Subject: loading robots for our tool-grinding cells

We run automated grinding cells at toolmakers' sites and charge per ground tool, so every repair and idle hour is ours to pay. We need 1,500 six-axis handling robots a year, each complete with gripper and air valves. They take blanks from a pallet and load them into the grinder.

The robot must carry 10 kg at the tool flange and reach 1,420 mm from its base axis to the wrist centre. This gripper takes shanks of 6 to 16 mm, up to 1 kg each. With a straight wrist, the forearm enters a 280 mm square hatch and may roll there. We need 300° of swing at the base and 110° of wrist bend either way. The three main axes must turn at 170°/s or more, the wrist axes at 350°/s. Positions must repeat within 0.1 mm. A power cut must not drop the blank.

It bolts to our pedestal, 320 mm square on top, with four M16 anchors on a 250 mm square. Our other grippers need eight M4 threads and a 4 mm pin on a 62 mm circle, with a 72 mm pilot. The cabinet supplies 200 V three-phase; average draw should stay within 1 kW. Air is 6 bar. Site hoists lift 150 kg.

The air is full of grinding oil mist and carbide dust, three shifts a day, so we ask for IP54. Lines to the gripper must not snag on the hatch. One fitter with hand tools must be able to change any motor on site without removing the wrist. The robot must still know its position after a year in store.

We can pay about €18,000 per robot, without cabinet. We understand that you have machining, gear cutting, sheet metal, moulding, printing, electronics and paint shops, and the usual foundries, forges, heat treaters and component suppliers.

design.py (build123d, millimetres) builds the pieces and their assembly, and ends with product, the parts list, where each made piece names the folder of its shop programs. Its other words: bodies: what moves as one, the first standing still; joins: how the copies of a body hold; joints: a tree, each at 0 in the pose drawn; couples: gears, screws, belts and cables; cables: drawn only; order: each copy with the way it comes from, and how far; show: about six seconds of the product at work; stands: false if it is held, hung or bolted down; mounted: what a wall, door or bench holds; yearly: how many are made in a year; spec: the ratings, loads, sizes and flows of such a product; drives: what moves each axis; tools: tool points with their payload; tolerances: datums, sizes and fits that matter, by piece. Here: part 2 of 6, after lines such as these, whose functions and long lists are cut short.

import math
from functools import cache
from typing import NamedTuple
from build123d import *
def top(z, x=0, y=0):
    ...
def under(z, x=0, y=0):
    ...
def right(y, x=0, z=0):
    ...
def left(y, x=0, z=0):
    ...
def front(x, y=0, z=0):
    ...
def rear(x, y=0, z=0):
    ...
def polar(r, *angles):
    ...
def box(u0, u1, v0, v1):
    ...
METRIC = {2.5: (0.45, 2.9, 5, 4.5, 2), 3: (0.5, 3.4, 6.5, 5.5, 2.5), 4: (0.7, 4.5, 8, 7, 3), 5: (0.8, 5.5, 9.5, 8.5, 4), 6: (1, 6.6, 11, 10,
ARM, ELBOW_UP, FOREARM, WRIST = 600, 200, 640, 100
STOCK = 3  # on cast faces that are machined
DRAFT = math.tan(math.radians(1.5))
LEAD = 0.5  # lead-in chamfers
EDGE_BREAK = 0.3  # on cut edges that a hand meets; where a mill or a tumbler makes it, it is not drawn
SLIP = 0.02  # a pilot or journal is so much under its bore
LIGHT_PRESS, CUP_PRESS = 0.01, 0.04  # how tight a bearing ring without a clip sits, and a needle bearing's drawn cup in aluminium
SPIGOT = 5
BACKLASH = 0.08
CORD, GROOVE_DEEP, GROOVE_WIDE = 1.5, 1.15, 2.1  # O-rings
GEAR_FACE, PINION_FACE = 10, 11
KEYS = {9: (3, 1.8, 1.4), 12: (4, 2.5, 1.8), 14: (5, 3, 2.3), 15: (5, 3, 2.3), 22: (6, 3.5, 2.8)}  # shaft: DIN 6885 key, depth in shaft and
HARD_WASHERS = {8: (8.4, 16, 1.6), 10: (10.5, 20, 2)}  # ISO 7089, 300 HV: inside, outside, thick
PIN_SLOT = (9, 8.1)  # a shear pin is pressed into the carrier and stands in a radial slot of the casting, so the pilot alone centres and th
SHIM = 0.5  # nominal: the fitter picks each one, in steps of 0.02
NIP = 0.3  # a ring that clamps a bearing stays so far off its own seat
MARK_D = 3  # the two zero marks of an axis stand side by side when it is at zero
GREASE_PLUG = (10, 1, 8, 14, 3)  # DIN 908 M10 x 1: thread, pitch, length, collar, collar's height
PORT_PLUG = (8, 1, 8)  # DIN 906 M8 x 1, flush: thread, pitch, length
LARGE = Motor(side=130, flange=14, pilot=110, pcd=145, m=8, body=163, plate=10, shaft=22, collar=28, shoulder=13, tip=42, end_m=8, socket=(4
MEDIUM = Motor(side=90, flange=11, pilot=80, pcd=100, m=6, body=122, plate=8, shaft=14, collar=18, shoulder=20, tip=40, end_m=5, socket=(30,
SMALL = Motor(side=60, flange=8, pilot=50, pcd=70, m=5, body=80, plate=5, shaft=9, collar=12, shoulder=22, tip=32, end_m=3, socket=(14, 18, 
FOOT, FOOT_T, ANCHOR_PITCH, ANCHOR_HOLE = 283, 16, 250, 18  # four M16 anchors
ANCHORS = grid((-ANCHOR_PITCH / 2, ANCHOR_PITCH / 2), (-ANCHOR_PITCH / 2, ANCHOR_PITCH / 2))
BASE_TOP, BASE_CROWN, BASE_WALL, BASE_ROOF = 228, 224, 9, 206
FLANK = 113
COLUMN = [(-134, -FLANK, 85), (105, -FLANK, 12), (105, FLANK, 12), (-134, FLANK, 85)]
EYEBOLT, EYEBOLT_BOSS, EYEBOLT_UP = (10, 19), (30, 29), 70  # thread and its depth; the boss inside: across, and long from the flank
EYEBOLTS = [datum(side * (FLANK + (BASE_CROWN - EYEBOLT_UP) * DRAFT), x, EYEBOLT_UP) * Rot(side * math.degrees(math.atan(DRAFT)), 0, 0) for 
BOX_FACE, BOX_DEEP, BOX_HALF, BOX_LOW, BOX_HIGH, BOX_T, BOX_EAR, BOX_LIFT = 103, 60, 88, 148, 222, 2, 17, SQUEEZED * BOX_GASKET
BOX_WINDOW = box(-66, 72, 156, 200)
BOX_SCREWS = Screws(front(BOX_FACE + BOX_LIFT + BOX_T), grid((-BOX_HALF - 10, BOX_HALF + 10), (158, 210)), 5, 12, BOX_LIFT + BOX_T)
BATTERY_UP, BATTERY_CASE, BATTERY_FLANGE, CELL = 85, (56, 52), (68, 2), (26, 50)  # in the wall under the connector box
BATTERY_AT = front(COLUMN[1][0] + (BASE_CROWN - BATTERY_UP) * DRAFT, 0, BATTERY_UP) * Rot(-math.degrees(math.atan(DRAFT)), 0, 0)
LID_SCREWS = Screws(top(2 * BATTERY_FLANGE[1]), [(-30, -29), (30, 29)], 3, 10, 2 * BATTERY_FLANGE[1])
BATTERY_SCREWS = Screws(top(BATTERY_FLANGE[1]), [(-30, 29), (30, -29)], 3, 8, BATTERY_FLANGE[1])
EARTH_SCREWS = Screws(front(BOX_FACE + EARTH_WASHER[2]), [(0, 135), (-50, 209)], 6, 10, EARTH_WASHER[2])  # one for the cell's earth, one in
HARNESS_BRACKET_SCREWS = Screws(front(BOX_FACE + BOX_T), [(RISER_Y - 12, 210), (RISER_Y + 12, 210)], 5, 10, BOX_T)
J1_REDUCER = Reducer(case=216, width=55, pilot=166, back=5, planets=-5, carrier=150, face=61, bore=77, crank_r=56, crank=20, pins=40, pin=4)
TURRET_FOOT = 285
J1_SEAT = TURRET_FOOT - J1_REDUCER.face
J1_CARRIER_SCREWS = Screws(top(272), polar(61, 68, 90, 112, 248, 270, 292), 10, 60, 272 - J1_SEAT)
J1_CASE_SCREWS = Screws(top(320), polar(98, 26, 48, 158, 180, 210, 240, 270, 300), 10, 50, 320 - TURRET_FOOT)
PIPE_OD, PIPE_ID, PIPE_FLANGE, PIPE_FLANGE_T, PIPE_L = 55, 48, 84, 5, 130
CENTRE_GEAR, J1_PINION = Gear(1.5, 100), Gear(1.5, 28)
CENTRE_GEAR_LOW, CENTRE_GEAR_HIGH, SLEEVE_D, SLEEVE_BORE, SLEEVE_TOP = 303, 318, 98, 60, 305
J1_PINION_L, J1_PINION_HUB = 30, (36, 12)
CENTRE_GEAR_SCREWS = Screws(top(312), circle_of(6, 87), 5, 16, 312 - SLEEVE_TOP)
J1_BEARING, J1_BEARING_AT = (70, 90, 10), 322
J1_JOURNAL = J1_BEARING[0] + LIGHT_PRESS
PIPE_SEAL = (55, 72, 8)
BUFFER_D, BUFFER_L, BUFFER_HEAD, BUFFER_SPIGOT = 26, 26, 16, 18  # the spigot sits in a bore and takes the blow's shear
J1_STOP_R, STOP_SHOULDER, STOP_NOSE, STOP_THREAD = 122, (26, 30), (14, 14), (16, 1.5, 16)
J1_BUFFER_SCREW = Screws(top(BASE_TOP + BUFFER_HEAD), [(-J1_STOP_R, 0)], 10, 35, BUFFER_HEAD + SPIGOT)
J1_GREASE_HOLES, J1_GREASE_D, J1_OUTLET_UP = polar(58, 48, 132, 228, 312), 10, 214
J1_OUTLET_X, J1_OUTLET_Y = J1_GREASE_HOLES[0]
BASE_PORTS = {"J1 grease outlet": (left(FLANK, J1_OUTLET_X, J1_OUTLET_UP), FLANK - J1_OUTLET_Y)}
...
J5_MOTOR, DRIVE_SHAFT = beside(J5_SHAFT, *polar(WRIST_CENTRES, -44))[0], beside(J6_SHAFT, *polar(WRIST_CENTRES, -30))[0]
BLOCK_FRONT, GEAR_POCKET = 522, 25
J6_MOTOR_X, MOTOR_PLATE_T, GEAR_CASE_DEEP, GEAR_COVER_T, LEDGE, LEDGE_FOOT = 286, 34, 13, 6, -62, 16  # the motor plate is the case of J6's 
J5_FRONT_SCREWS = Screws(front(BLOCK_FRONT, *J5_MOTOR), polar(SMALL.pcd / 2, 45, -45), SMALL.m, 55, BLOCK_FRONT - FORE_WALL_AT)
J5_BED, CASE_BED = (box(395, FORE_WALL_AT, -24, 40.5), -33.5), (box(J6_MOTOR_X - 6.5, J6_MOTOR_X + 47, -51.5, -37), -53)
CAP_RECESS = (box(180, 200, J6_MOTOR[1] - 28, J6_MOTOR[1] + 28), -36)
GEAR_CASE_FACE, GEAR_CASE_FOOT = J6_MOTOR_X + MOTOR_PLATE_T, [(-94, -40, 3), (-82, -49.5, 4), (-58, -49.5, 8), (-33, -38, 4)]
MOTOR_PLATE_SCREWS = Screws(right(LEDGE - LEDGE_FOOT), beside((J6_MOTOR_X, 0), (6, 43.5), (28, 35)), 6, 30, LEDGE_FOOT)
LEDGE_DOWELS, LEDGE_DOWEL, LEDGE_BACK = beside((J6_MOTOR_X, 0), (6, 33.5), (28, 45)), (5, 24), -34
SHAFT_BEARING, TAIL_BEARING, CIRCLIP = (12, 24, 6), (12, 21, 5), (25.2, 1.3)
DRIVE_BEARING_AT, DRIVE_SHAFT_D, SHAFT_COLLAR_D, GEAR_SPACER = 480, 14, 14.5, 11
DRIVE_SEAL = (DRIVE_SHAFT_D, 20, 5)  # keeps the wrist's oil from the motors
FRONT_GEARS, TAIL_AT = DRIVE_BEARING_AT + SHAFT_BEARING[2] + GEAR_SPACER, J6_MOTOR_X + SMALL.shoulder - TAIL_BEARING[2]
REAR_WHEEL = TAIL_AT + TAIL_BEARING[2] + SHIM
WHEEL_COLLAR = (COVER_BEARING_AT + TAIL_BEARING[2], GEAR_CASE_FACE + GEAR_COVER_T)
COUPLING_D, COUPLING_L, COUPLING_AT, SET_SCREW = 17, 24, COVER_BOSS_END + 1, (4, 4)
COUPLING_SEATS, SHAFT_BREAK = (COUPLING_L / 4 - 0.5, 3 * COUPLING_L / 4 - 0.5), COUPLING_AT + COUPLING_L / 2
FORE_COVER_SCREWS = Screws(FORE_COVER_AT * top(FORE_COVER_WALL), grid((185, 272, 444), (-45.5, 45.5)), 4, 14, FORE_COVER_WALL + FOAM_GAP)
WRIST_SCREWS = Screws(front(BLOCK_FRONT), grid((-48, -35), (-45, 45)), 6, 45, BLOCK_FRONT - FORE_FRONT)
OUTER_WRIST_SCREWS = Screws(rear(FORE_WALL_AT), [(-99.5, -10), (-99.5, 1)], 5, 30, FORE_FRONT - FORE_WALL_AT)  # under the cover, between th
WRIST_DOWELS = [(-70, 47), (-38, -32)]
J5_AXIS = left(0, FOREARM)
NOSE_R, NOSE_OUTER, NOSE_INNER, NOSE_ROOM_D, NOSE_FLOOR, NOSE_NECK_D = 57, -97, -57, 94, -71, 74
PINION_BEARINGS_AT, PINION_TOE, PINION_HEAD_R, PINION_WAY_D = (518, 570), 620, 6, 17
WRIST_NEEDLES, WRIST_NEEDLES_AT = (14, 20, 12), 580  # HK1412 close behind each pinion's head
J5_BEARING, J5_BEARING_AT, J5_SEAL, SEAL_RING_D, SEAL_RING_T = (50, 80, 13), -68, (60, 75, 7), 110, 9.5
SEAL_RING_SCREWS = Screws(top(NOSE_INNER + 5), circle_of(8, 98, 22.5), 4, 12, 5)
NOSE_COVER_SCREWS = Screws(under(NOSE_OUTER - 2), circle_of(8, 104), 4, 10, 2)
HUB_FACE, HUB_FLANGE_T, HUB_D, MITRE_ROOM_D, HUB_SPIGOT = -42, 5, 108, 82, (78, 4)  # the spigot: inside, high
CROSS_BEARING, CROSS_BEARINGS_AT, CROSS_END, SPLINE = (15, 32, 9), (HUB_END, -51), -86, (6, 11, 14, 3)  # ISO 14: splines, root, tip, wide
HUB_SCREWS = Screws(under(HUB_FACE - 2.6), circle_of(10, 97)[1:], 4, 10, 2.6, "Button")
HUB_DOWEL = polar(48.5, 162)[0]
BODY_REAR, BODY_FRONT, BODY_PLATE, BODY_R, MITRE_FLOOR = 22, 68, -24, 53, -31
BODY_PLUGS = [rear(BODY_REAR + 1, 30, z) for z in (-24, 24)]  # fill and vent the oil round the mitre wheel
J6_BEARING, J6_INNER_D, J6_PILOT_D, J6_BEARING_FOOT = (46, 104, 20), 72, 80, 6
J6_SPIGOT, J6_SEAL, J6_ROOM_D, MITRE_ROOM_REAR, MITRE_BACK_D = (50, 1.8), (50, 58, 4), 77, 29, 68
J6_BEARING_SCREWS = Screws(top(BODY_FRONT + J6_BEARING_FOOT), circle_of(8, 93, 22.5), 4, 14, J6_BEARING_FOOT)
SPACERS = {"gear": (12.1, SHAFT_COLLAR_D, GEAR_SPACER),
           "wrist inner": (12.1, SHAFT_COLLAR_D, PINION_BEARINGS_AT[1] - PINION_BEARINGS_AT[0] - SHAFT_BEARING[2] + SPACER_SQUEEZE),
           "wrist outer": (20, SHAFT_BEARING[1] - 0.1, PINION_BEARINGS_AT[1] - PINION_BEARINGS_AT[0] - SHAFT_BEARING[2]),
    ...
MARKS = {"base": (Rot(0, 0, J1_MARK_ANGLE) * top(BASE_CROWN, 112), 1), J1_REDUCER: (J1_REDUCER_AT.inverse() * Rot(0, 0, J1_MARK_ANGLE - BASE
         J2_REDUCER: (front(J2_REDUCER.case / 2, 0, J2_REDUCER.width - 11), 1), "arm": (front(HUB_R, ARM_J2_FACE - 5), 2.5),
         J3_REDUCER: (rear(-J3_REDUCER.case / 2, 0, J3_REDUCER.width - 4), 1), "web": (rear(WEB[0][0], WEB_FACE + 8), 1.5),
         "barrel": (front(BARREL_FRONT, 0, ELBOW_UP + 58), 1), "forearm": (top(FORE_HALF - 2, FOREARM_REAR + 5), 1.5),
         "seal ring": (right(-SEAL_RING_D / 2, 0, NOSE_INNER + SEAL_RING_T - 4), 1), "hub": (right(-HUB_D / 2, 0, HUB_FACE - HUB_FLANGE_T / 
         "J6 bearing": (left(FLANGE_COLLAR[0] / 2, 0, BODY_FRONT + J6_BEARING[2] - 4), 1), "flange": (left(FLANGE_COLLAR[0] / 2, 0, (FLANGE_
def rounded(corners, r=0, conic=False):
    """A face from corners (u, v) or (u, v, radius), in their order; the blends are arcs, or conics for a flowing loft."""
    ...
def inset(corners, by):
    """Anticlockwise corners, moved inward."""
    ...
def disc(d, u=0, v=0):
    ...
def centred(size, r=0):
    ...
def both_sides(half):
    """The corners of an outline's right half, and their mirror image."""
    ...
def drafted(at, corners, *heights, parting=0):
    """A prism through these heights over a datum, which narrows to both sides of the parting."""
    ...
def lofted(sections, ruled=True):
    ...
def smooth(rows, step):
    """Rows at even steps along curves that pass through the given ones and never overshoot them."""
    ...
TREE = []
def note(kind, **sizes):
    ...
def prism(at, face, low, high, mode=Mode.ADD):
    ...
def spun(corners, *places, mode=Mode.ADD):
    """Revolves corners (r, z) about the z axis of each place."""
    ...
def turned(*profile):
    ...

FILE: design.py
def ring_groove(d, z):
    """An O-ring's groove in an outside diameter."""
    note("groove", d=d - 2 * GROOVE_DEEP, outer=d, low=z - GROOVE_WIDE / 2, high=z + GROOVE_WIDE / 2)
    spun(box(d / 2 - GROOVE_DEEP, d / 2 + 0.1, z - GROOVE_WIDE / 2, z + GROOVE_WIDE / 2), mode=Mode.SUBTRACT)


def plate(face, low, high, at=Location()):
    """The outline of a milled piece."""
    note("plate", at=at, face=face, low=low, high=high)
    prism(at, face, low, high)


def skim(name, at):
    """Machines a whole side of the piece down to a datum."""
    note("skim", name=name, at=at)
    prism(at, disc(2000), 0, 40, Mode.SUBTRACT)


def pocket(name, at, face, high, tool=20):
    """Clears an outline from a height down to a datum, with a cutter no larger than tool."""
    note("pocket", name=name, at=at, face=face, high=high, tool=tool)
    prism(at, face, 0, high, Mode.SUBTRACT)


def bore(name, at, d, depth, fit=True, lead=LEAD, high=0):
    """A round seat with a flat floor, below a datum."""
    note("bore", name=name, at=at, d=d, depth=depth, fit=fit, lead=lead, high=high)
    mouth = [(d / 2, -lead), (d / 2 + lead, 0), (0, 0)] if lead else [(d / 2, high), (0, high)]
    spun([(0, -depth), (d / 2, -depth), *mouth], at, mode=Mode.SUBTRACT)


def back_chamfer(name, at, d):
    """A lead-in on the far mouth of a bore, which is the datum."""
    note("back chamfer", name=name, at=at, d=d, lead=LEAD)
    spun([(0, 0), (d / 2 + LEAD, 0), (d / 2, LEAD), (0, LEAD)], at, mode=Mode.SUBTRACT)


def clip_groove(name, at, d):
    note("clip groove", name=name, at=at, bore=d, d=CIRCLIP[0], width=CIRCLIP[1])
    prism(at, disc(CIRCLIP[0]), 0, CIRCLIP[1], Mode.SUBTRACT)


def point(d):
    return d / 2 * math.tan(math.radians(20))


def drilled(name, at, spots, d, depth, through=True, ream=False):
    note("drill", name=name, at=at, spots=spots, d=d, depth=depth, through=through, ream=ream)
    tip = [(0, -depth - 1 - point(d)), (d / 2, -depth - 1)] if through else [(0, -depth - point(d)), (d / 2, -depth)]
    spun([*tip, (d / 2, 0.5), (0, 0.5)], *(at * Pos(*s) for s in spots), mode=Mode.SUBTRACT)


def threaded(name, at, spots, m, depth, pitch=None, high=0):
    """Tapped holes, drilled two and a half pitches deeper."""
    note("tap", name=name, at=at, spots=spots, m=m, depth=depth, pitch=pitch or METRIC[m][0], fine=bool(pitch), high=high)
    pitch = pitch or METRIC[m][0]
    core, deep = m - pitch, depth + 2.5 * pitch
    spun([(0, -deep - point(core)), (core / 2, -deep), (core / 2, -depth), (m / 2, -depth), (m / 2, high + 0.5), (0, high + 0.5)], *(at * Pos(*s) for s in spots), mode=Mode.SUBTRACT)


def tapped(name, screws):
    """The threads that a set of screws goes into."""
    threaded(name, screws.seat * Pos(0, 0, -screws.grip), screws.spots, screws.m, screws.length - screws.grip + 1.5 * METRIC[screws.m][0])


def cleared(name, screws, sunk=0):
    """The holes that a set of screws passes, with counterbores so deep."""
    hole, counterbore = METRIC[screws.m][1:3]
    note("clear", name=name, at=screws.seat, spots=screws.spots, d=hole, depth=screws.grip, counterbore=counterbore, sunk=sunk)
    head = [(hole / 2, 0), (counterbore / 2, 0), (counterbore / 2, sunk + 0.5), (0, sunk + 0.5)] if sunk else [(hole / 2, 0.5), (0, 0.5)]
    spun([(0, -screws.grip - 0.5), (hole / 2, -screws.grip - 0.5), *head], *screws.places(), mode=Mode.SUBTRACT)


def on_washers(screws):
    """The screws as the piece under their hardened washers sees them."""
    t = HARD_WASHERS[screws.m][2]
    return screws._replace(seat=screws.seat * top(-t), grip=screws.grip - t)


def screw_arcs(screws, wide):
    """Two opposite arcs, one along each half of a carrier's screws."""
    r, first = math.hypot(*screws.spots[0]), math.degrees(math.atan2(*screws.spots[0][::-1]))
    with BuildSketch() as outline:
        for start in (first, first + 180):
            SlotArc(Edge.make_circle(r, start_angle=start, end_angle=start + 180 - 2 * first), wide)
    return outline.sketch


def grease_ports(ports):
    m, pitch, length = PORT_PLUG
    for name, (at, passage) in ports.items():
        drilled(name, at * top(STOCK), [(0, 0)], m - pitch, passage + STOCK)
        threaded(name, at, [(0, 0)], m, min(length + 2, passage - 2), pitch, high=STOCK)


def zero_mark(*names):
    for name in names:
        drilled("zero mark", MARKS[name][0], [(0, 0)], MARK_D, MARKS[name][1], through=False)


def buffer_seats(screws, through=0):
    """The bore for each buffer's spigot, and its screw's thread."""
    for place in screws.places():
        bore("buffer seat", place * top(-BUFFER_HEAD), BUFFER_SPIGOT, SPIGOT + NIP)
    threaded("buffer screws", screws.seat * top(-screws.grip), screws.spots, screws.m, through or screws.length - screws.grip + 1.5 * METRIC[screws.m][0])


def vee(name, at, deep, length):
    """A 90 degree groove in a datum, from its origin along its y."""
    note("vee", name=name, at=at, deep=deep, length=length)
    prism(at * right(0), rounded([(0, -deep), (deep, 0), (-deep, 0)]), -length, 0, Mode.SUBTRACT)
    spun([(0, -deep), (deep, 0), (0, 0)], at * Pos(0, length), mode=Mode.SUBTRACT)


def splines(play=0):
    count, root, tip, wide = SPLINE
    with BuildSketch() as section:
        Circle(root / 2 + play)
        with PolarLocations(0, count):
            Rectangle(tip, wide + play, align=(Align.MIN, Align.CENTER))
        Circle(tip / 2 + play, mode=Mode.INTERSECT)
    return section.sketch.face()


def gasket(at, outline, opening, spots, d, t):
    """A flat gasket on a datum, with holes for the screws."""
    note("gasket", at=at, outline=outline, opening=opening, spots=spots, d=d, t=t)
    prism(at, Face(rounded(outline).outer_wire(), [hole.outer_wire() for hole in (rounded(opening), *(disc(d, *spot) for spot in spots))]), 0, t)


def slot(length, width):
    return rounded(box(-length / 2, length / 2, -width / 2, width / 2), width / 2)


def second_of(first, second):
    """The place of a pair's diamond pin, with its lands across the pair's line."""
    return Pos(*second) * Rot(0, 0, 90 + math.degrees(math.atan2(second[1] - first[1], second[0] - first[0])))


def pin_slots(face, spots, depth):
    """Radial slots for shear pins, milled from the face that lies on the carrier; that datum points into the casting."""
    for u, v in spots:
        pocket("shear pin slot", face * Pos(u, v) * Rot(0, 0, math.degrees(math.atan2(v, u))) * under(depth), slot(*PIN_SLOT), depth, tool=6)


def key_place(shaft, z):
    """The floor of a keyseat on the +x side of a shaft along z."""
    return Location(Plane((shaft / 2 - KEYS[shaft][1], 0, z), (0, 0, 1), (1, 0, 0)))


def keyseat(shaft, z, length):
    note("keyseat", name="keyseat", at=key_place(shaft, z), width=KEYS[shaft][0], length=length, high=KEYS[shaft][1])
    prism(key_place(shaft, z), slot(length, KEYS[shaft][0]), 0, KEYS[shaft][1] + 1, Mode.SUBTRACT)


def keyway(shaft, low, high):
    width, to = KEYS[shaft][0], shaft / 2 + KEYS[shaft][2]
    note("keyway", width=width, to=to, low=low, high=high)
    prism(Location(), rounded(box(0, to, -width / 2, width / 2)), low, high, Mode.SUBTRACT)


def teeth(gear, low, high):
    """Involute teeth, 20 degrees; one stands on +x."""
    note("teeth", gear=gear, low=low, high=high)
    pressure = math.radians(20)
    base, root, out = gear.pitch_r * math.cos(pressure), gear.pitch_r - 1.25 * gear.module, gear.tip_r + 0.1

    def half_gap(r):
        a = math.acos(min(base / r, 1))
        return (math.pi * gear.module / 2 + BACKLASH) / (2 * gear.pitch_r) + math.tan(a) - a - math.tan(pressure) + pressure

    def flank(r, side, share=1):
        return Vector(r * math.cos(share * half_gap(r)), side * r * math.sin(share * half_gap(r)))

    start, step = max(base, root + 0.3 * gear.module), 360 / gear.teeth
    gap = [Edge.make_line(flank(root, -1, 0.6), flank(root, 1, 0.6)), Edge.make_line(flank(out, 1), flank(out, -1).rotate(Axis.Z, step))]
    for side in (-1, 1):
        gap += [Edge.make_line(flank(root, side, 0.6), flank(start, side)), Edge.make_three_point_arc(flank(start, side), flank((start + out) / 2, side), flank(out, side))]
    outline = Wire([edge.rotate(Axis.Z, (k + 0.5) * step) for k in range(gear.teeth) for edge in gap])
    prism(Location(), Face(Wire.make_circle(out + 1), [outline]), low, high, Mode.SUBTRACT)


def panel(at, corners, t, holes=(), screws=(), parent=None):
    """A flat of a sheet piece, its underside on a datum. holes: (u, v, d), or outlines."""
    for group in screws:
        spots = [(at.inverse() * place).position for place in group.places()]
        holes = [*holes, *((p.X, p.Y, METRIC[group.m][1]) for p in spots)]
    face = rounded(corners)
    for hole in holes:
        face = face.cut(rounded(hole) if isinstance(hole, list) else disc(hole[2], *hole[:2])).face()
    note("panel", at=at, face=face, t=t, parent=parent)
    prism(at, face, 0, t)
    return TREE[-1]


def flange(parent, a, b, angle, corners, holes=(), screws=()):
    """A flat bent from the parent's edge a to b, on its left, at a radius of one thickness. Its u runs along that edge."""
    t, length = parent["t"], math.dist(a, b)
    edge = Pos(*a) * Rot(0, 0, math.degrees(math.atan2(b[1] - a[1], b[0] - a[0])))
    centre = 2 * t if angle > 0 else -t
    hinge = parent["at"] * edge * Pos(0, 0, centre)
    revolve(rounded(box(0, length, 0, t)).moved(parent["at"] * edge * Rot(90, 0, 0)), Axis(hinge.position, Plane(hinge).x_dir * math.copysign(1, angle)), abs(angle))
    return panel(hinge * Rot(angle, 0, 0) * Pos(0, 0, -centre), corners if isinstance(corners, list) else box(0, length, 0, corners), t, holes, screws, (parent, edge, length, angle))


def break_rim(flat):
    """Breaks the outer edges on both faces of a flat, but for its lowest side, where the bend joins it."""
    slab = Solid.extrude(Face(flat["face"].outer_wire()), (0, 0, flat["t"]))
    rim = [edge for face in slab.faces().filter_by(Plane.XY) for edge in face.edges().sort_by(Axis.Y)[1:]]
    add(slab.cut(slab.chamfer(EDGE_BREAK, None, rim)).moved(flat["at"]), mode=Mode.SUBTRACT)


# ---------------------------------------------------------------- Castings
# Each has its outer body with machining stock, the room that its cores leave, and then its machining.

def edges_at(part, axis, end):
    return part.faces().sort_by(axis)[end].outer_wire().edges()


@cache
def base_body():
    crown = BASE_CROWN
    with BuildPart() as column:
        add(drafted(top(0), inset(COLUMN, -crown * DRAFT), 0, crown))
        fillet(edges_at(column, Axis.Z, -1), 5)
    with BuildPart() as body:
        add(drafted(top(0), [(*c, 22) for c in box(-FOOT / 2, FOOT / 2, -FOOT / 2, FOOT / 2)], -STOCK, FOOT_T, parting=-STOCK))
        fillet(edges_at(body, Axis.Z, -1), 1.5)
        spun([(0, -STOCK), (16, -STOCK), (15, FOOT_T + 7, 2), (0, FOOT_T + 7)], *(top(0, *s) for s in ANCHORS))
        add(column.part)
        fillet(body.edges(Select.NEW), 6)
        spun([(0, crown - 8), (102, crown - 8), (101, BASE_TOP + STOCK), (0, BASE_TOP + STOCK)])
        add(lofted([(top(z), [(x, -half, 16), (-90, -half, 4), (-90, half, 4), (x, half, 16)]) for z, x, half in ((100, -137, 21), (BASE_TOP + STOCK, -134.5, 18))]))  # pad of the J1 buffer
    return body.part


@cache
def base_room():
    walls = inset([(u, v, max(r, 20)) for u, v, r in COLUMN], BASE_WALL - BASE_TOP * DRAFT)
    with BuildPart() as room:
        add(drafted(top(0), [(min(u, BOX_FACE - 10), v, r) for u, v, r in walls], -2 * STOCK, BASE_ROOF))
        fillet(edges_at(room, Axis.Z, -1), 5)
        spun([(0, BASE_ROOF - 11), (12, BASE_ROOF - 11, 4), (15, BASE_ROOF + 1), (0, BASE_ROOF + 1)], *(Pos(*spot) for spot in J1_BUFFER_SCREW.spots), mode=Mode.SUBTRACT)
        across, long = EYEBOLT_BOSS
        spun([(0, -long), (across / 2, -long, 5), (across / 2 + 2, -2), (0, -2)], *EYEBOLTS, mode=Mode.SUBTRACT)
        prism(right(0, J1_OUTLET_X), rounded(box(-9, 9, BASE_ROOF - 4, BASE_ROOF + 9), 3.5), -FLANK, 9 - J1_OUTLET_Y, Mode.SUBTRACT)  # rib under the grease way
        prism(front(BOX_FACE - 20), rounded(BOX_WINDOW, 12), 0, 34)
        prism(BATTERY_AT, rounded(centred((BATTERY_CASE[0] + 2.5,) * 2, 15)), -25, 8)
    return room.part


def make_base():
    with BuildPart() as base:
        add(base_body())
        add(base_room(), mode=Mode.SUBTRACT)
        skim("foot", under(0))
        drilled("anchor holes", top(FOOT_T + 7), ANCHORS, ANCHOR_HOLE, FOOT_T + 8 + STOCK)
        skim("top", top(BASE_TOP))
        bore("carrier pilot", top(BASE_TOP), J1_REDUCER.carrier, BASE_TOP - J1_SEAT)
        bore("pipe flange", top(J1_SEAT), PIPE_FLANGE, PIPE_FLANGE_T)
        bore("cable way", top(J1_SEAT - PIPE_FLANGE_T), PIPE_ID + 4, J1_SEAT - PIPE_FLANGE_T - BASE_ROOF + 1, fit=False)
        tapped("carrier screws", J1_CARRIER_SCREWS)
        buffer_seats(J1_BUFFER_SCREW)
        for seat in EYEBOLTS:
            threaded("eyebolt", seat, [(0, 0)], *EYEBOLT)
        grease_ports(BASE_PORTS)
        drilled("grease way", top(J1_SEAT), [(J1_OUTLET_X, J1_OUTLET_Y)], PORT_PLUG[0], J1_SEAT - J1_OUTLET_UP + 2, through=False)
        zero_mark("base")
        pocket("connector face", top(BOX_LOW - 23), rounded(box(BOX_FACE, BOX_FACE + 22, -135, 135), 10.5), BASE_TOP - BOX_LOW + 23)
        tapped("box screws", BOX_SCREWS)
        tapped("earth screws", EARTH_SCREWS)
        tapped("bracket screws", HARNESS_BRACKET_SCREWS)
        for screws in (BATTERY_SCREWS, LID_SCREWS):
            tapped("battery screws", screws.on(BATTERY_AT))
    return base.part


def roof(z, reach=200):
    """All below a ridge along x at height z: the draft of a level face on a casting that parts at y = 0."""
    return Solid.extrude(rounded([(-reach, 0), (reach, 0), (reach, z - reach * DRAFT), (0, z), (-reach, z - reach * DRAFT)]).moved(front(-300)), (600, 0, 0))


@cache
def turret_body():
    with BuildPart() as plate:
        spun(DISC)
        add(roof(DISC[-1][1] - 0.5), mode=Mode.INTERSECT)
    with BuildPart() as upright:
        add(drafted(right(0), UPRIGHT, -70, 0, -J2_FACE - 2))
        fillet(edges_at(upright, Axis.Y, 0), 3.5)
        prism(front(0), rounded(UPRIGHT_EDGE), 0, 300, Mode.INTERSECT)
        add(drafted(right(-44), J2_PAD, 0, STOCK - J2_FACE - 44))
    low, high = TURRET_FOOT - 1, DECK_TOP + 6
    with BuildPart() as deck:  # carries the J1 motor and the pipe's seal
        x0, x1 = J1_MOTOR_X - 66, J1_MOTOR_X + 66
        add(lofted([(right(y), [(x0 + side, z0, 8), (x1 - side, z0, 8), (x1 - side, z1, 3), (x0 + side, z1, 3)]) for y, side, z0, z1 in
                    ((-60, 20, low + 20, high - 2), (0, -3, low + 6, high), (80, -0.5, low + 12, high - 2), (118, 0.5, 321, high - 3), (159, 1.5, 324, high - 4))]))
        add(drafted(right(0, J1_MOTOR_X), [(-33, low - 1, 6), (33, low - 1, 6), (36, 335), (-36, 335)], -J1_MOTOR_Y - 32, 0))  # round the pinion
    with BuildPart() as rib:
        spun([(r + DISC_RIB_HIGH * bool(r), *rest) for r, *rest in DISC])
        add(drafted(right(-DISC_RIB[1]), [(*c, 2.5) for c in DISC_RIB[0]], 0, 40), mode=Mode.INTERSECT)
    with BuildPart() as body:
        add(plate.part)
        add(rib.part)
        add(drafted(right(DISC_LUG[1]), [(*c, 3) for c in DISC_LUG[0]], 0, 30, parting=30))
        add(deck.part)
        add(upright.part)
        add(drafted(right(0), DECK_WEB[0], 0, DECK_WEB[1]))
        add(drafted(right(0), [(-122, 299, 5), (-60, 299, 5), (-60, REAR_PAD_TOP + 6, 5), (-122, REAR_PAD_TOP + 6, 5)], -98, 0, 98))  # rear pad
        add(drafted(right(0), [(-139, TURRET_FOOT - STOCK, 4), (-100, TURRET_FOOT - STOCK, 4), (-100, 314, 4), (-139, 314, 4)], -17, 0, 17))  # boss of the stop pin
    return body.part


@cache
def turret_room():
    with BuildPart() as room:
        spun([(0, 270), (78, 270), (77, GEAR_ROOM_TOP - STOCK, 6), (31, GEAR_ROOM_TOP - STOCK), (31, 365), (0, 365)])
        add(drafted(right(0), inset(UPRIGHT_ROOM, -2.5), -90, -J2_MOTOR_FACE - STOCK, parting=-90))
        prism(J2_REDUCER_AT, disc(84), -30, 20)
    return room.part


def make_turret():
    with BuildPart() as turret:
        add(turret_body())
        add(turret_room(), mode=Mode.SUBTRACT)
        skim("foot", under(TURRET_FOOT))
        bore("case pilot", under(TURRET_FOOT), J1_REDUCER.pilot, J1_REDUCER.back + 1)
        bore("gear room", under(TURRET_FOOT + 6), 160, GEAR_ROOM_TOP - TURRET_FOOT - 6, fit=False, lead=0)
        bore("gear bearing", under(GEAR_ROOM_TOP), J1_BEARING[1], J1_BEARING_AT + J1_BEARING[2] - GEAR_ROOM_TOP)
        bore("bearing relief", under(J1_BEARING_AT + J1_BEARING[2]), 83, 2, fit=False, lead=0)
        bore("pipe seal", under(J1_BEARING_AT + J1_BEARING[2] + 2), PIPE_SEAL[1], 18)
        threaded("stop pin", under(TURRET_FOOT), [(-J1_STOP_R, 0)], STOP_THREAD[0], STOP_THREAD[2] + 1.5 * STOP_THREAD[1], STOP_THREAD[1])
        pocket("deck", top(DECK_TOP), rounded(DECK), 40)
        pocket("bracket pad", top(REAR_PAD_TOP), rounded(box(-135, -70, -125, -62), 11), 8)
        bore("J1 motor pilot", J1_MOTOR_AT, LARGE.pilot, 6)
        bore("pinion room", J1_MOTOR_AT * Pos(0, 0, -6), PINION_ROOM_D, DECK_TOP - 6 - PINION_ROOM_LOW, fit=False, lead=0)
        cleared("case screws", J1_CASE_SCREWS, DECK_TOP - 320)
        tapped("J1 motor screws", J1_MOTOR_SCREWS)
        tapped("bracket screws", TURRET_BRACKET_SCREWS)
        threaded("grease plug", J1_PLUG_AT, [(0, 0)], GREASE_PLUG[0], DECK_TOP - GEAR_ROOM_TOP + 3, GREASE_PLUG[1])
        pocket("reducer face", right(J2_FACE), rounded(inset(J2_PAD, -3)), 5)
        bore("J2 case pilot", J2_REDUCER_AT, J2_REDUCER.pilot, J2_REDUCER.back + 1)
        tapped("J2 case screws", J2_CASE_SCREWS.on(J2_REDUCER_AT))
        buffer_seats(J2_BUFFER_SCREWS)
        tapped("cover screws", TURRET_COVER_SCREWS)
        pocket("J2 motor face", J2_MOTOR_AT, rounded(box(-66, 66, -66, 66), 11), 90)
        bore("J2 motor pilot", J2_MOTOR_AT, LARGE.pilot, 6)
        tapped("J2 motor screws", J2_MOTOR_SCREWS)
        grease_ports(TURRET_PORTS)
    return turret.part


def arm_section(z, half, outer, inner, outer_half, inner_half, rise):
    r = min(5, 0.12 * half)
    return top(z), both_sides([(0, outer - 1), (outer_half, outer - 1 + outer_half * DRAFT, r), (half, inner - rise, r), (inner_half, inner - inner_half * DRAFT, r), (0, inner)])


@cache
def arm_body():
    def barrel(row, face, way):
        """Rows that close an end round its hub."""
        z, half, outer, inner, outer_half, inner_half, rise = row
        turns = [math.radians(a) for a in range(10, 81, 10)]
        return [(z + way * half * math.sin(a), half * math.cos(a), outer + (face - outer) * math.sin(a), inner, outer_half * math.cos(a), inner_half * math.cos(a), rise) for a in turns]

    rows = barrel(ARM_ROWS[0], ARM_END_FACES[0], -1)[::-1] + ARM_ROWS + barrel(ARM_ROWS[-1], ARM_END_FACES[1], 1)
    half, low, high, face = STOP_LUG
    with BuildPart() as body:
        add(lofted([arm_section(*row) for row in smooth(rows, 22)], ruled=False))
        add(drafted(front(0), [(-112, low, 3), (face + STOCK, low, 3), (face + STOCK, high, 9), (-112, high + 12, 3)], -half, 0, half))
        fillet(body.edges(Select.NEW), 3)
        half, low, high, face = ELBOW_LUG
        add(drafted(front(0), [(-128, low, 2), (face, low, 3), (face, high, 3), (-112, high, 2)], -half, 0, half))
        for side in (0, 180):
            add(drafted(Rot(0, 0, side) * front(60), [(y if side == 0 else -y, z, 4) for y, z in HUB_NOTCH][::1 if side == 0 else -1], 0, 25, parting=25), mode=Mode.SUBTRACT)
    return body.part


@cache
def arm_room():
    with BuildPart() as hub:
        prism(right(HUB_WALL - STOCK), disc(2 * HUB_ROOM_R), 0, 60)
        for side in (-1, 1):  # bosses of the cover's screws
            prism(right(HUB_WALL), rounded(box(*sorted((side * 32, side * 70)), -9, 11), 8), 0, 70, Mode.SUBTRACT)
    with BuildPart() as room:
        add(lofted([(top(z), [(*c, 9) for c in box(-half, half, outer, inner)]) for z, half, outer, inner in ARM_ROOM_ROWS]))
        add(hub.part)
        prism(HUB_COVER_AT, rounded(inset(HUB_COVER, -1)), 0, 12)  # seat of the hub cover
        prism(right(-70), disc(50), 0, 45)
        prism(END_CAP_AT, disc(END_CAP[0] - 2 * STOCK), -14, 40)
        for z in CORE_HOLES:
            prism(right(-110, 0, z), disc(CORE_HOLE_D), 0, 40)
        prism(front(0), rounded(GROOVE_FLOOR), -GROOVE_HALF, GROOVE_HALF)
    return room.part

def make_upper_arm():
    lug = rounded([(0, 0), *polar(200, 90 - ELBOW_LUG_HALF, 90 + ELBOW_LUG_HALF)]).cut(disc(2 * ELBOW_LUG_R))
    with BuildPart() as arm:
        add(arm_body())
        add(arm_room(), mode=Mode.SUBTRACT)
        pocket("shoulder face", left(ARM_J2_FACE), disc(2 * HUB_R + 12), STOCK + 2)
        bore("carrier pilot", left(ARM_J2_FACE), J2_REDUCER.carrier, ARM_J2_FACE - J2_FACE + J2_REDUCER.face)
        pocket("stop lug", left(STOP_LUG[3]), rounded(box(-50, 50, -STOP_LUG[2] - 12, 12 - STOP_LUG[1]), 11), STOCK + 1)
        pocket("elbow face", J3_REDUCER_AT, disc(220).cut(lug).face(), ELBOW_LUG[3] - ARM_J3_FACE + 1)
        bore("case pilot", J3_REDUCER_AT, J3_REDUCER.pilot, J3_REDUCER.back + 2)
        bore("end cap", END_CAP_AT, END_CAP[0], 10)
        grease_ports(ARM_PORTS)
        drilled("grease way", END_CAP_AT, [(ARM_GREASE_WAY[0], 0)], ARM_GREASE_WAY[1], 6)
        zero_mark("arm")
        tapped("J3 case screws", J3_CASE_SCREWS.on(J3_REDUCER_AT))
        tapped("hub cover screws", HUB_COVER_SCREWS)
        screws = on_washers(J2_CARRIER_SCREWS)
        for arc in screw_arcs(screws, HARD_WASHERS[screws.m][1] + 1).faces():
            pocket("washers' seat", screws.seat, arc, 42, tool=16)
        cleared("carrier screws", screws)
        pin_slots(J2_PINS_AT, J2_PINS, J2_CARRIER_SCREWS.grip + STOCK)
        for place in ARM_COVER_SCREWS.places():
            bore("spacer seat", place * Pos(0, 0, -ARM_COVER_SCREWS.grip + 4), 16, 4, fit=False, lead=0)
        tapped("cable cover screws", ARM_COVER_SCREWS)
        drilled("drains", DRAINS_AT, DRAINS, DRAIN_D, 8)
    return arm.part


def barrel_section(r):
    """An octagon with its top and bottom crowned for draft."""
    flat = 0.43 * r
    return both_sides([(0, -r - 1), (flat, -r, 0.15 * r), (r, -flat, 0.2 * r), (r, flat, 0.2 * r), (flat, r, 0.15 * r), (0, r + 1)])


@cache
def elbow_body():
    def crowned(corners):
        a, b, c, d = corners
        return [a, b, (b[0] + 2.5, 0), c, d, (a[0] - 2.5, 0)]

    with BuildPart() as web:
        add(drafted(right(WEB_BACK), WEB, 0, WEB_BACK - WEB_FACE - 1))
        fillet(edges_at(web, Axis.Y, 0), 3.5)
        add(drafted(right(WEB_FACE + 2), WEB_PAD, 0, STOCK + 2))
    with BuildPart() as gearbox:
        add(lofted([(top(GEARBOX_FOOT - 5), crowned(GEARBOX)), (top(118), crowned(GEARBOX)), (top(172), crowned([(62, -72, 10), (132, -72, 14), (132, 76, 22), (62, 76, 22)]))]))
        prism(top(GEARBOX_FOOT) * Rot(-2, 0, 0), disc(400).cut(rounded(inset(GEARBOX_PAD, 2))).face(), -12, 1, Mode.SUBTRACT)
    with BuildPart() as body:
        add(lofted([(J4_AXIS * Pos(0, 0, x), barrel_section(r)) for x, r in ((BARREL_REAR - 4, BARREL_R - 1), (BARREL_WAIST, BARREL_R + 1), (BARREL_FRONT + 4, BARREL_NOSE_R))]))
        add(gearbox.part)
        add(web.part)
        add(drafted(left(WEB_BACK - 2), [(*c, 12) for c in box(-48, 48, -48, 48)], 0, J3_MOTOR_FACE - WEB_BACK + 2 + STOCK))  # seat of the J3 motor
        fillet(body.edges(Select.NEW), 4)
    return body.part


@cache
def elbow_room():
    with BuildPart() as room:
        spun([(0, 35), (66, 35), (66, J4_BEARING_AT - STOCK, 5), (48, J4_BEARING_AT - STOCK), (48, 195), (0, 195)], J4_AXIS)
        spun([(0, 70), (40, 70), (39, 108, 5), (0, 108)], J4_SHAFT_AT)
        prism(right(-20), disc(36), 0, 75)
    return room.part


def make_elbow_housing():
    rear_face, ahead = J4_AXIS * under(BARREL_REAR), J4_AXIS * top(BARREL_FRONT)
    shoulder = J4_BEARING_AT + J4_BEARING[2]
    with BuildPart() as elbow:
        add(elbow_body())
        add(elbow_room(), mode=Mode.SUBTRACT)
        pocket("rear face", rear_face, rounded([(-105, -105), (105, -105), (105, 82), (-105, 82)], 22), 28)
        bore("gear room", rear_face, J4_ROOM_D, J4_BEARING_AT + NIP - BARREL_REAR)
        bore("J4 bearing", J4_AXIS * under(J4_BEARING_AT + NIP), J4_BEARING[1], J4_BEARING[2] - NIP)
        tapped("retainer screws", J4_RETAINER_SCREWS.on(J4_AXIS))
        tapped("rear cover screws", REAR_COVER_SCREWS.on(J4_AXIS))
        skim("front face", ahead)
        bore("J4 seal", ahead, J4_SEAL[1], J4_SEAL[2])
        bore("neck", ahead * top(-J4_SEAL[2]), J4_NECK_D, BARREL_FRONT - J4_SEAL[2] - shoulder + 1, fit=False, lead=0)
        pocket("gearbox foot", under(GEARBOX_FOOT), rounded([(x, -y, *r) for x, y, *r in GEARBOX_PAD]), 6)
        bore("wheel room", under(GEARBOX_FOOT, J4_DRIVE_X, J4_OFFSET), 2 * J4_WHEEL.tip_r + 5, 21, fit=False, lead=0)
        bore("pinion room", under(GEARBOX_FOOT, J4_DRIVE_X, J4_MOTOR_Y), 2 * J4_PINION.tip_r + 6, 27, fit=False, lead=0)
        bore("needle bearing", under(GEARBOX_FOOT + 21, J4_DRIVE_X, J4_OFFSET), J4_NEEDLES[1] - CUP_PRESS, J4_NEEDLES_AT + J4_NEEDLES[2] - GEARBOX_FOOT - 21)
        drilled("pinion way", under(J4_NEEDLES_AT + J4_NEEDLES[2], J4_DRIVE_X, J4_OFFSET), [(0, 0)], 24, 18)
        drilled("grease way", under(GEARBOX_FOOT + 21, J4_DRIVE_X, J4_OFFSET), [(0, J4_GREASE_WAY[0])], J4_GREASE_WAY[1], 23)
        tapped("housing screws", HOUSING_SCREWS)
        drilled("dowels", under(GEARBOX_FOOT), [(x, -y) for x, y in HOUSING_DOWELS], DOWEL[0], 8, through=False, ream=True)
        pocket("reducer face", right(WEB_FACE), rounded(inset(WEB_PAD, -4)), STOCK + 1)
        bore("carrier pilot", right(WEB_FACE), J3_REDUCER.carrier, ARM_J3_FACE + J3_REDUCER.face - WEB_FACE)
        buffer_seats(J3_BUFFER_SCREW, WEB_BACK - WEB_FACE - SPIGOT + 3)
        tapped("bracket screws", ELBOW_BRACKET_SCREWS)
        pocket("J3 motor face", left(J3_MOTOR_FACE), rounded(box(-62, 62, -62, 62), 12), STOCK + 1)
        screws = on_washers(J3_CARRIER_SCREWS)
        bore("J3 motor pilot", left(J3_MOTOR_FACE), MEDIUM.pilot, J3_MOTOR_FACE - screws.seat.position.Y)
        cleared("carrier screws", screws)
        pin_slots(screws.seat * top(-screws.grip), J3_PINS, screws.grip + 0.5)
        tapped("J3 motor screws", J3_MOTOR_SCREWS)
        pocket("valve pad", top(VALVE_PAD), rounded(box(-70, 28, -95, -40), 11), 6)
        tapped("valve bracket screws", VALVE_BRACKET_SCREWS)
        bore("plug seat", J4_PLUG_AT * Pos(0, 0, 6), 18, 6, fit=False, lead=0)
        threaded("grease plug", J4_PLUG_AT, [(0, 0)], GREASE_PLUG[0], 13, GREASE_PLUG[1])
        grease_ports(ELBOW_PORTS)
        zero_mark("web", "barrel")
    return elbow.part


def upright_sides(half):
    """The (y, z) corners of a section's upper half, and their mirror image."""
    return [(y, -z, *r) for y, z, *r in half] + half[::-1]


def forearm_section(far):
    return upright_sides([(FORE_SPLIT, FORE_HALF), (far - 34, FORE_HALF - 2.5, 14), (far, 27, 14)])


def side_section(outer=FORE_SIDE, far=FORE_INNER, half=FORE_HALF, flat=FORE_FLAT):
    return upright_sides([(outer, flat, 6), (FORE_SPLIT - 2, half, 3), (far, half - 2, 3)])


@cache
def forearm_body():
    with BuildPart() as body:
        add(lofted([(front(x), forearm_section(far)) for x, far in ((FOREARM_REAR - STOCK, 53), (260, 44), (FORE_STEP + 4, 34))]))
        prism(top(0), rounded([(FORE_STEP + 2, FORE_INNER - 1), (440, FORE_INNER - 1), (440, 70), (FORE_STEP - 2, 70)]), -70, 70, Mode.SUBTRACT)
        prism(front(0), rounded(upright_sides([(FORE_SPLIT, FORE_HALF), (FORE_INNER, FORE_HALF - 2.5 * (FORE_INNER - FORE_SPLIT) / -FORE_SPLIT, 3)])), FORE_STEP - 20, FORE_FRONT + 4)
        prism(front(0), rounded(upright_sides([(FORE_SIDE, FORE_FLAT, 6), (FORE_SPLIT, FORE_HALF)])), FORE_WALL_AT - STOCK, FORE_FRONT + 4)
    return body.part


@cache
def forearm_room():
    half = FORE_HALF - FORE_WALL
    with BuildPart() as room:
        add(lofted([(front(x), upright_sides([(FORE_SPLIT - 30, half + 1), (far - 36, half - 2.5, 9), (far - FORE_WALL, 24.5, 9)])) for x, far in ((FORE_REAR_WALL - 4, 51), (260, 44), (FORE_WALL_AT, 31))]))
        prism(top(0), rounded([(FORE_REAR_WALL - 1, FORE_SPLIT - 32), (FORE_WALL_AT - 2, FORE_SPLIT - 32), (FORE_WALL_AT - 4, FORE_INNER - 7, 4), (FORE_STEP - 5, FORE_INNER - 7, 5), (FORE_STEP - 8, 60), (FORE_REAR_WALL + 3, 60)]), -70, 70, Mode.INTERSECT)
        for x, z in FORE_COVER_SCREWS.spots:
            add(drafted(right(0, x, z) * Rot(0, 0, 0 if z > 0 else 180), [(-8, -7, 7), (8, -7, 7), (8, 16, 3), (-8, 16, 3)], -30, -FORE_SPLIT, parting=0), mode=Mode.SUBTRACT)
        prism(right(0), rounded(box(J6_MOTOR_X - 2, GEAR_CASE_FACE + 2, 28, 60), 4), -LEDGE_BACK, 2 - LEDGE, Mode.SUBTRACT)  # the ledge
        prism(right(CAP_RECESS[1]), rounded(inset([(*c, 6.5) for c in CAP_RECESS[0]], 2)), 2, 80)  # takes the J6 motor's encoder cap
    return room.part


def make_forearm():
    face = front(FORE_FRONT)
    with BuildPart() as forearm:
        add(forearm_body())
        add(forearm_room(), mode=Mode.SUBTRACT)
        skim("rear face", rear(FOREARM_REAR))
        bore("spindle pilot", rear(FOREARM_REAR), J4_SEAL[0], SPINDLE_END - FOREARM_REAR)
        bore("passage", rear(SPINDLE_END), PIPE_ID, FORE_REAR_WALL - SPINDLE_END + 4, fit=False)
        tapped("ring gear screws", J4_RING_SCREWS.on(front(0)))
        skim("front face", face)
        bore("J5 motor pilot", face * Pos(*J5_MOTOR), SMALL.pilot, FORE_FRONT - FORE_WALL_AT + 4)
        back_chamfer("J5 motor pilot", front(FORE_WALL_AT, *J5_MOTOR), SMALL.pilot)
        threaded("J5 motor screws", face * Pos(*J5_MOTOR), [(-u, v) for u, v in J5_FRONT_SCREWS.spots], SMALL.m, FORE_FRONT - FORE_WALL_AT + 2)
        drilled("J5 front screws", face * Pos(*J5_MOTOR), J5_FRONT_SCREWS.spots, METRIC[SMALL.m][1], FORE_FRONT - FORE_WALL_AT)
        drilled("outer wrist screws", face, [(y, -z) for y, z in OUTER_WRIST_SCREWS.spots], METRIC[OUTER_WRIST_SCREWS.m][1], OUTER_WRIST_SCREWS.grip + 3)
        bore("drive shaft bearing", face * Pos(*DRIVE_SHAFT), SHAFT_BEARING[1], FORE_FRONT - DRIVE_BEARING_AT)
        bore("drive shaft seal", front(DRIVE_BEARING_AT, *DRIVE_SHAFT), DRIVE_SEAL[1], 10)
        clip_groove("circlip", front(DRIVE_BEARING_AT + SHAFT_BEARING[2], *DRIVE_SHAFT), SHAFT_BEARING[1])
        tapped("wrist screws", WRIST_SCREWS)
        drilled("dowels", face, WRIST_DOWELS, DOWEL[0], 8, through=False, ream=True)
        bore("conduit way", front(FORE_STEP + 3, *CONDUIT_WAY), CONDUIT_WAY_D, 12, fit=False, lead=0)
        pocket("J5 motor face", right(J5_BED[1]), rounded(box(FORE_WALL_AT - 18, FORE_WALL_AT, -48, 48), 8.5), 79, tool=16)
        for name, (corners, floor), tool in (("J5 motor bed", J5_BED, 16), ("gear case bed", CASE_BED, 12), ("cap recess", CAP_RECESS, 12)):
            pocket(name, right(floor), rounded(corners, tool / 2 + 0.5), floor - FORE_SIDE, tool)
        pocket("cover end", right(FORE_SPLIT), rounded(box(FORE_WALL_AT - 14, FORE_WALL_AT, -70, 70), 6.5), 26, tool=12)
        pocket("ledge", right(LEDGE), rounded(box(J6_MOTOR_X - 6, GEAR_CASE_FACE + 8, 18, 49.5), 3.5), 23, tool=6)
        tapped("motor plate screws", MOTOR_PLATE_SCREWS)
        drilled("ledge dowels", right(LEDGE), LEDGE_DOWELS, LEDGE_DOWEL[0], LEDGE_BACK - LEDGE + 2, ream=True)
        tapped("cover screws", FORE_COVER_SCREWS)
        zero_mark("forearm")
    return forearm.part


@cache
def wrist_housing_body():
    with BuildPart() as body:
        add(lofted([(front(FORE_FRONT - 4), side_section()), (front(BLOCK_FRONT + 3), side_section(-106))]))
        prism(top(0), rounded([(BLOCK_FRONT + 3, NOSE_INNER + STOCK), (BLOCK_FRONT + 9, NOSE_INNER + STOCK), (BLOCK_FRONT + 9, 0), (BLOCK_FRONT + 1, 0)]), -70, 70, Mode.SUBTRACT)
        add(lofted([(front(x), side_section(outer, NOSE_INNER + STOCK, half, flat)) for x, outer, half, flat in ((BLOCK_FRONT + 3, -106, FORE_HALF, FORE_FLAT), (585, -102, 50, 36), (FOREARM - 10, -100.5, 54, 42))]))
        spun([(0, NOSE_OUTER - STOCK), (NOSE_R - 0.5, NOSE_OUTER - STOCK), (NOSE_R, FORE_SPLIT - 0.5), (NOSE_R - 1, NOSE_INNER + STOCK + 0.5), (0, NOSE_INNER + STOCK + 0.5)], J5_AXIS)
    return body.part


@cache
def wrist_housing_room():
    with BuildPart() as room:
        spun([(0, -115), (45, -115), (44, NOSE_FLOOR - STOCK, 4), (34, NOSE_FLOOR - STOCK), (34, -40), (0, -40)], J5_AXIS)
        add(drafted(right(0), [(530, -42, 8), (590, -38, 5), (576, 0, 30), (590, 38, 5), (530, 42, 8)], 45, 67, parting=45))  # lightens the side arm
    return room.part


def make_wrist_housing():
    face = rear(FORE_FRONT)
    with BuildPart() as housing:
        add(wrist_housing_body())
        add(wrist_housing_room(), mode=Mode.SUBTRACT)
        skim("mounting face", face)
        for name, spot, gear in (("J5 wheel", J5_SHAFT, WRIST_WHEEL), ("J6 wheel", J6_SHAFT, WRIST_WHEEL), ("J5 motor pinion", J5_MOTOR, WRIST_PINION), ("drive shaft pinion", DRIVE_SHAFT, WRIST_PINION)):
            bore(name + " room", rear(FORE_FRONT, *spot), 2 * gear.tip_r + 2, GEAR_POCKET - 2 * (gear is WRIST_WHEEL), fit=False, lead=0)
        for spot in (J5_SHAFT, J6_SHAFT):
            floor = PINION_BEARINGS_AT[1] + SHAFT_BEARING[2]
            bore("pinion bearings", rear(FORE_FRONT + GEAR_POCKET - 2, *spot), SHAFT_BEARING[1], floor - FORE_FRONT - GEAR_POCKET + 2)
            drilled("needle bearing", rear(floor, *spot), [(0, 0)], WRIST_NEEDLES[1] - CUP_PRESS, WRIST_NEEDLES_AT + WRIST_NEEDLES[2] + 1 - floor, through=False, ream=True)
            drilled("pinion way", rear(floor, *spot), [(0, 0)], PINION_WAY_D, 36)
            clip_groove("circlip", rear(PINION_BEARINGS_AT[0] - SHIM, *spot), SHAFT_BEARING[1])
        drilled("wrist screws", face, [(y, -z) for y, z in WRIST_SCREWS.spots], METRIC[WRIST_SCREWS.m][1], WRIST_SCREWS.grip + 3)
        drilled("J5 front screws", rear(FORE_FRONT, *J5_MOTOR), J5_FRONT_SCREWS.spots, METRIC[SMALL.m][1], BLOCK_FRONT - FORE_FRONT + 3)
        tapped("outer wrist screws", OUTER_WRIST_SCREWS)
        drilled("dowels", face, [(y, -z) for y, z in WRIST_DOWELS], DOWEL[0], 8, through=False, ream=True)
        pocket("inner face", left(NOSE_INNER), rounded(box(BLOCK_FRONT, FOREARM + 80, -80, 80), 11), 30)
        bore("J5 bearing", J5_AXIS * top(NOSE_INNER), J5_BEARING[1], NOSE_INNER - J5_BEARING_AT + SHIM)
        bore("neck", J5_AXIS * top(J5_BEARING_AT - SHIM), NOSE_NECK_D, 8, fit=False, lead=0)
        tapped("seal ring screws", SEAL_RING_SCREWS.on(J5_AXIS))
        pocket("cover face", J5_AXIS * under(NOSE_OUTER), disc(2 * NOSE_R + 3), 8)
        bore("gear room", J5_AXIS * under(NOSE_OUTER), NOSE_ROOM_D, NOSE_FLOOR - NOSE_OUTER)
        tapped("cover screws", NOSE_COVER_SCREWS.on(J5_AXIS))
    return housing.part


@cache
def wrist_body_body():
    def block(y0, y1, half):
        """A section across J6, crowned at z = 0 for draft."""
        return [(y0 - 2, 0), (y0, 20 - half, 6), (y0 + 14, -half, 6), (y1 - 17, -half, 6), (y1, 17 - half, 6), (y1 + 2, 0), (y1, half - 17, 6), (y1 - 17, half, 6), (y0 + 14, half, 6), (y0, half - 20, 6)]

    def between(x0, x1):
        """Trims to two ends, crowned likewise."""
        prism(right(0), rounded([(x0, 0), (x0 + 2, -60), (x1 - 2, -60), (x1, 0), (x1 - 2, 60), (x0 + 2, 60)]), -70, 70, Mode.INTERSECT)

    with BuildPart() as housing:
        add(lofted([(front(x), block(*sizes)) for x, *sizes in ((BODY_REAR - 2, -37, 40, 41), (33, -37.5, 42, 44), (39, -44, 52, 52), (63, -44, 53, 52.5))]))
        between(BODY_REAR - 1, 62)
    with BuildPart() as body:
        spun([(0, HUB_FACE - 6), (HUB_D / 2, HUB_FACE - 6), (HUB_D / 2, BODY_PLATE - 2, 2), (HUB_D / 2 - 8, BODY_PLATE + 1.5), (0, BODY_PLATE + 1.5)], left(0))
        prism(top(0), rounded(box(0, 64, HUB_FACE - 6, BODY_PLATE + 1.5)), 1 - HUB_D / 2, HUB_D / 2 - 1)
        prism(front(0), rounded([(HUB_FACE - 4.5, 0), (HUB_FACE - 3, -60), (BODY_PLATE - 0.5, -60), (BODY_PLATE + 1, 0), (BODY_PLATE - 0.5, 60), (HUB_FACE - 3, 60)]), -60, 70, Mode.INTERSECT)
        between(-60, 59)
        add(housing.part)
        spun([(0, 52), (43, 52), (BODY_R, 57), (BODY_R, BODY_FRONT + 4), (0, BODY_FRONT + 4)], front(0))
    return body.part


@cache
def wrist_body_room():
    with BuildPart() as room:
        spun([(0, 15), (22, 15), (22, 32), (36, 32, 4), (36, 90), (0, 90)], front(0))
    return room.part


def make_wrist_body():
    with BuildPart() as body:
        add(wrist_body_body())
        add(wrist_body_room(), mode=Mode.SUBTRACT)
        skim("bearing face", front(BODY_FRONT))
        bore("bearing pilot", front(BODY_FRONT), J6_PILOT_D, 3.5)
        bore("wheel room", front(BODY_FRONT - 3.5), J6_ROOM_D, BODY_FRONT - 3.5 - MITRE_ROOM_REAR, fit=False, lead=0)
        bore("J6 seal", front(MITRE_ROOM_REAR), *J6_SEAL[1:])
        bore("tail way", front(MITRE_ROOM_REAR - J6_SEAL[2]), J6_SEAL[0] + 2, 9, fit=False, lead=0)
        for at in BODY_PLUGS:
            bore("plug seat", at * top(4), GREASE_PLUG[3] + 2, 4, fit=False, lead=0)
            threaded("oil plug", at, [(0, 0)], GREASE_PLUG[0], GREASE_PLUG[2] + 1.5, GREASE_PLUG[1])
        tapped("bearing screws", J6_BEARING_SCREWS.on(front(0)))
        pocket("seal ring way", right(HUB_FACE - HUB_FLANGE_T), disc(2 * NOSE_R + 3), 8)
        bore("hub face", right(HUB_FACE - HUB_FLANGE_T), HUB_D + 1, HUB_FLANGE_T, fit=False, lead=0)
        bore("O-ring seat", right(HUB_FACE), MITRE_ROOM_D + 2 * GROOVE_WIDE, GROOVE_DEEP, fit=False, lead=0)
        bore("mitre room", right(HUB_FACE + GROOVE_DEEP), MITRE_ROOM_D, MITRE_FLOOR - HUB_FACE - GROOVE_DEEP, lead=0.3)
        tapped("hub screws", HUB_SCREWS.on(left(0)))
        drilled("dowel", right(HUB_FACE), [(HUB_DOWEL[0], -HUB_DOWEL[1])], DOWEL[0], 7, through=False, ream=True)
    return body.part


# ---------------------------------------------------------------- Turned pieces and gears
def make_cable_pipe():
    with BuildPart() as pipe:
        turned((PIPE_ID / 2, 0, 1), (PIPE_FLANGE / 2 - SLIP, 0, 0.3), (PIPE_FLANGE / 2 - SLIP, PIPE_FLANGE_T, 0.3), (PIPE_OD / 2, PIPE_FLANGE_T), (PIPE_OD / 2, PIPE_L, 1), (PIPE_ID / 2, PIPE_L, 1))
        ring_groove(PIPE_FLANGE, PIPE_FLANGE_T / 2)
    return pipe.part


def make_centre_gear():
    seat, journal = J1_BEARING_AT, J1_JOURNAL / 2
    with BuildPart() as gear:
        turned((SLEEVE_BORE / 2, SLEEVE_TOP), (SLEEVE_D / 2, SLEEVE_TOP), (SLEEVE_D / 2, CENTRE_GEAR_LOW), (CENTRE_GEAR.tip_r, CENTRE_GEAR_LOW), (CENTRE_GEAR.tip_r, CENTRE_GEAR_HIGH),
               (journal + 3, CENTRE_GEAR_HIGH), (journal + 3, seat), (journal, seat), (journal, seat + J1_BEARING[2]), (SLEEVE_BORE / 2, seat + J1_BEARING[2]))
        cleared("sleeve screws", CENTRE_GEAR_SCREWS, CENTRE_GEAR_HIGH - CENTRE_GEAR_SCREWS.seat.position.Z)
        teeth(CENTRE_GEAR, CENTRE_GEAR_LOW, CENTRE_GEAR_HIGH)
    return gear.part


def make_j1_pinion():
    hub, start = J1_PINION_HUB
    with BuildPart() as pinion:
        turned((LARGE.shaft / 2, 0), (hub / 2, 0), (hub / 2, start), (J1_PINION.tip_r, start), (J1_PINION.tip_r, J1_PINION_L), (LARGE.shaft / 2, J1_PINION_L))
        keyway(LARGE.shaft, 0, J1_PINION_L)
        teeth(J1_PINION, start, J1_PINION_L)
    return pinion.part


def spur_gear(gear, shaft, width):
    with BuildPart() as wheel:
        turned(*((*corner, 0.3) for corner in box(shaft / 2, gear.tip_r, 0, width)))
        keyway(shaft, 0, width)
        teeth(gear, 0, width)
    return wheel.part


def make_j4_pinion():
    return spur_gear(J4_PINION, SMALL.shaft, PINION_FACE)


def make_j4_wheel():
    return spur_gear(J4_WHEEL, J4_SHAFT_BEARING[0], GEAR_FACE)


@cache
def make_wrist_pinion():
    return spur_gear(WRIST_PINION, SMALL.shaft, PINION_FACE)


@cache
def make_wrist_wheel():
    return spur_gear(WRIST_WHEEL, SHAFT_BEARING[0], GEAR_FACE)


@cache
def make_spacer(kind):
    inside, outside, length = SPACERS[kind]
    with BuildPart() as spacer:
        turned(*((*corner, 0.2) for corner in box(inside / 2, outside / 2, 0, length)))
    return spacer.part


def make_spindle():
    journal, land, shoulder = J4_BEARING[0] / 2 - SLIP / 2, J4_SEAL[0] / 2 - SLIP / 2, J4_BEARING_AT + J4_BEARING[2]
    with BuildPart() as spindle:
        turned((PIPE_ID / 2, SPINDLE_TAIL, 1), (PIPE_OD / 2, SPINDLE_TAIL, 1), (PIPE_OD / 2, SPINDLE_SHOULDER), (journal, SPINDLE_SHOULDER), (journal, shoulder), (land, shoulder), (land, SPINDLE_END), (PIPE_ID / 2, SPINDLE_END, 1))
        drilled("ring gear screws", top(SPINDLE_END), J4_RING_SCREWS.spots, METRIC[J4_RING_SCREWS.m][1], SPINDLE_END - SPINDLE_SHOULDER)
    return spindle.part


def make_bearing_retainer():
    with BuildPart() as retainer:
        turned(*box(J4_NECK_D / 2, J4_ROOM_D / 2 - 0.05, J4_BEARING_AT - RETAINER_T, J4_BEARING_AT))
        cleared("screws", J4_RETAINER_SCREWS)
    return retainer.part


def make_rear_cover():
    back, end, spigot, seat = BARREL_REAR - REAR_COVER_T, BARREL_REAR + SPIGOT + 1, J4_ROOM_D / 2 - SLIP, PIPE_SEAL[1] / 2
    with BuildPart() as cover:
        turned((seat - 4, back), (REAR_COVER_D / 2, back, 1), (REAR_COVER_D / 2, BARREL_REAR), (spigot, BARREL_REAR), (spigot, end), (seat, end), (seat, end - PIPE_SEAL[2]), (seat - 4, end - PIPE_SEAL[2]))
        ring_groove(J4_ROOM_D, BARREL_REAR + SPIGOT / 2)
        cleared("screws", REAR_COVER_SCREWS)
    return cover.part


def make_wheel_shaft():
    """Runs in the J6 gear case, in a bearing on each side of its wheel; the end screw clamps all three against its collar."""
    r, collar, end = TAIL_BEARING[0] / 2 - SLIP / 4, SHAFT_COLLAR_D / 2, SMALL.shaft / 2 - SLIP / 4
    tail, (behind, ahead), tip = TAIL_AT + 0.5, WHEEL_COLLAR, SHAFT_BREAK - 1
    with BuildPart() as shaft:
        turned((0, tail), (r, tail), (r, behind), (collar, behind, 0.2), (collar, ahead, 0.2), (r, ahead), (r, COUPLING_AT), (end, COUPLING_AT), (end, tip), (0, tip))
        threaded("end screw", under(tail), [(0, 0)], 4, 9)
        keyseat(SHAFT_BEARING[0], REAR_WHEEL + GEAR_FACE / 2, SMALL.key)
        keyseat(SMALL.shaft, COUPLING_AT + COUPLING_SEATS[0], SMALL.key)
    return shaft.part
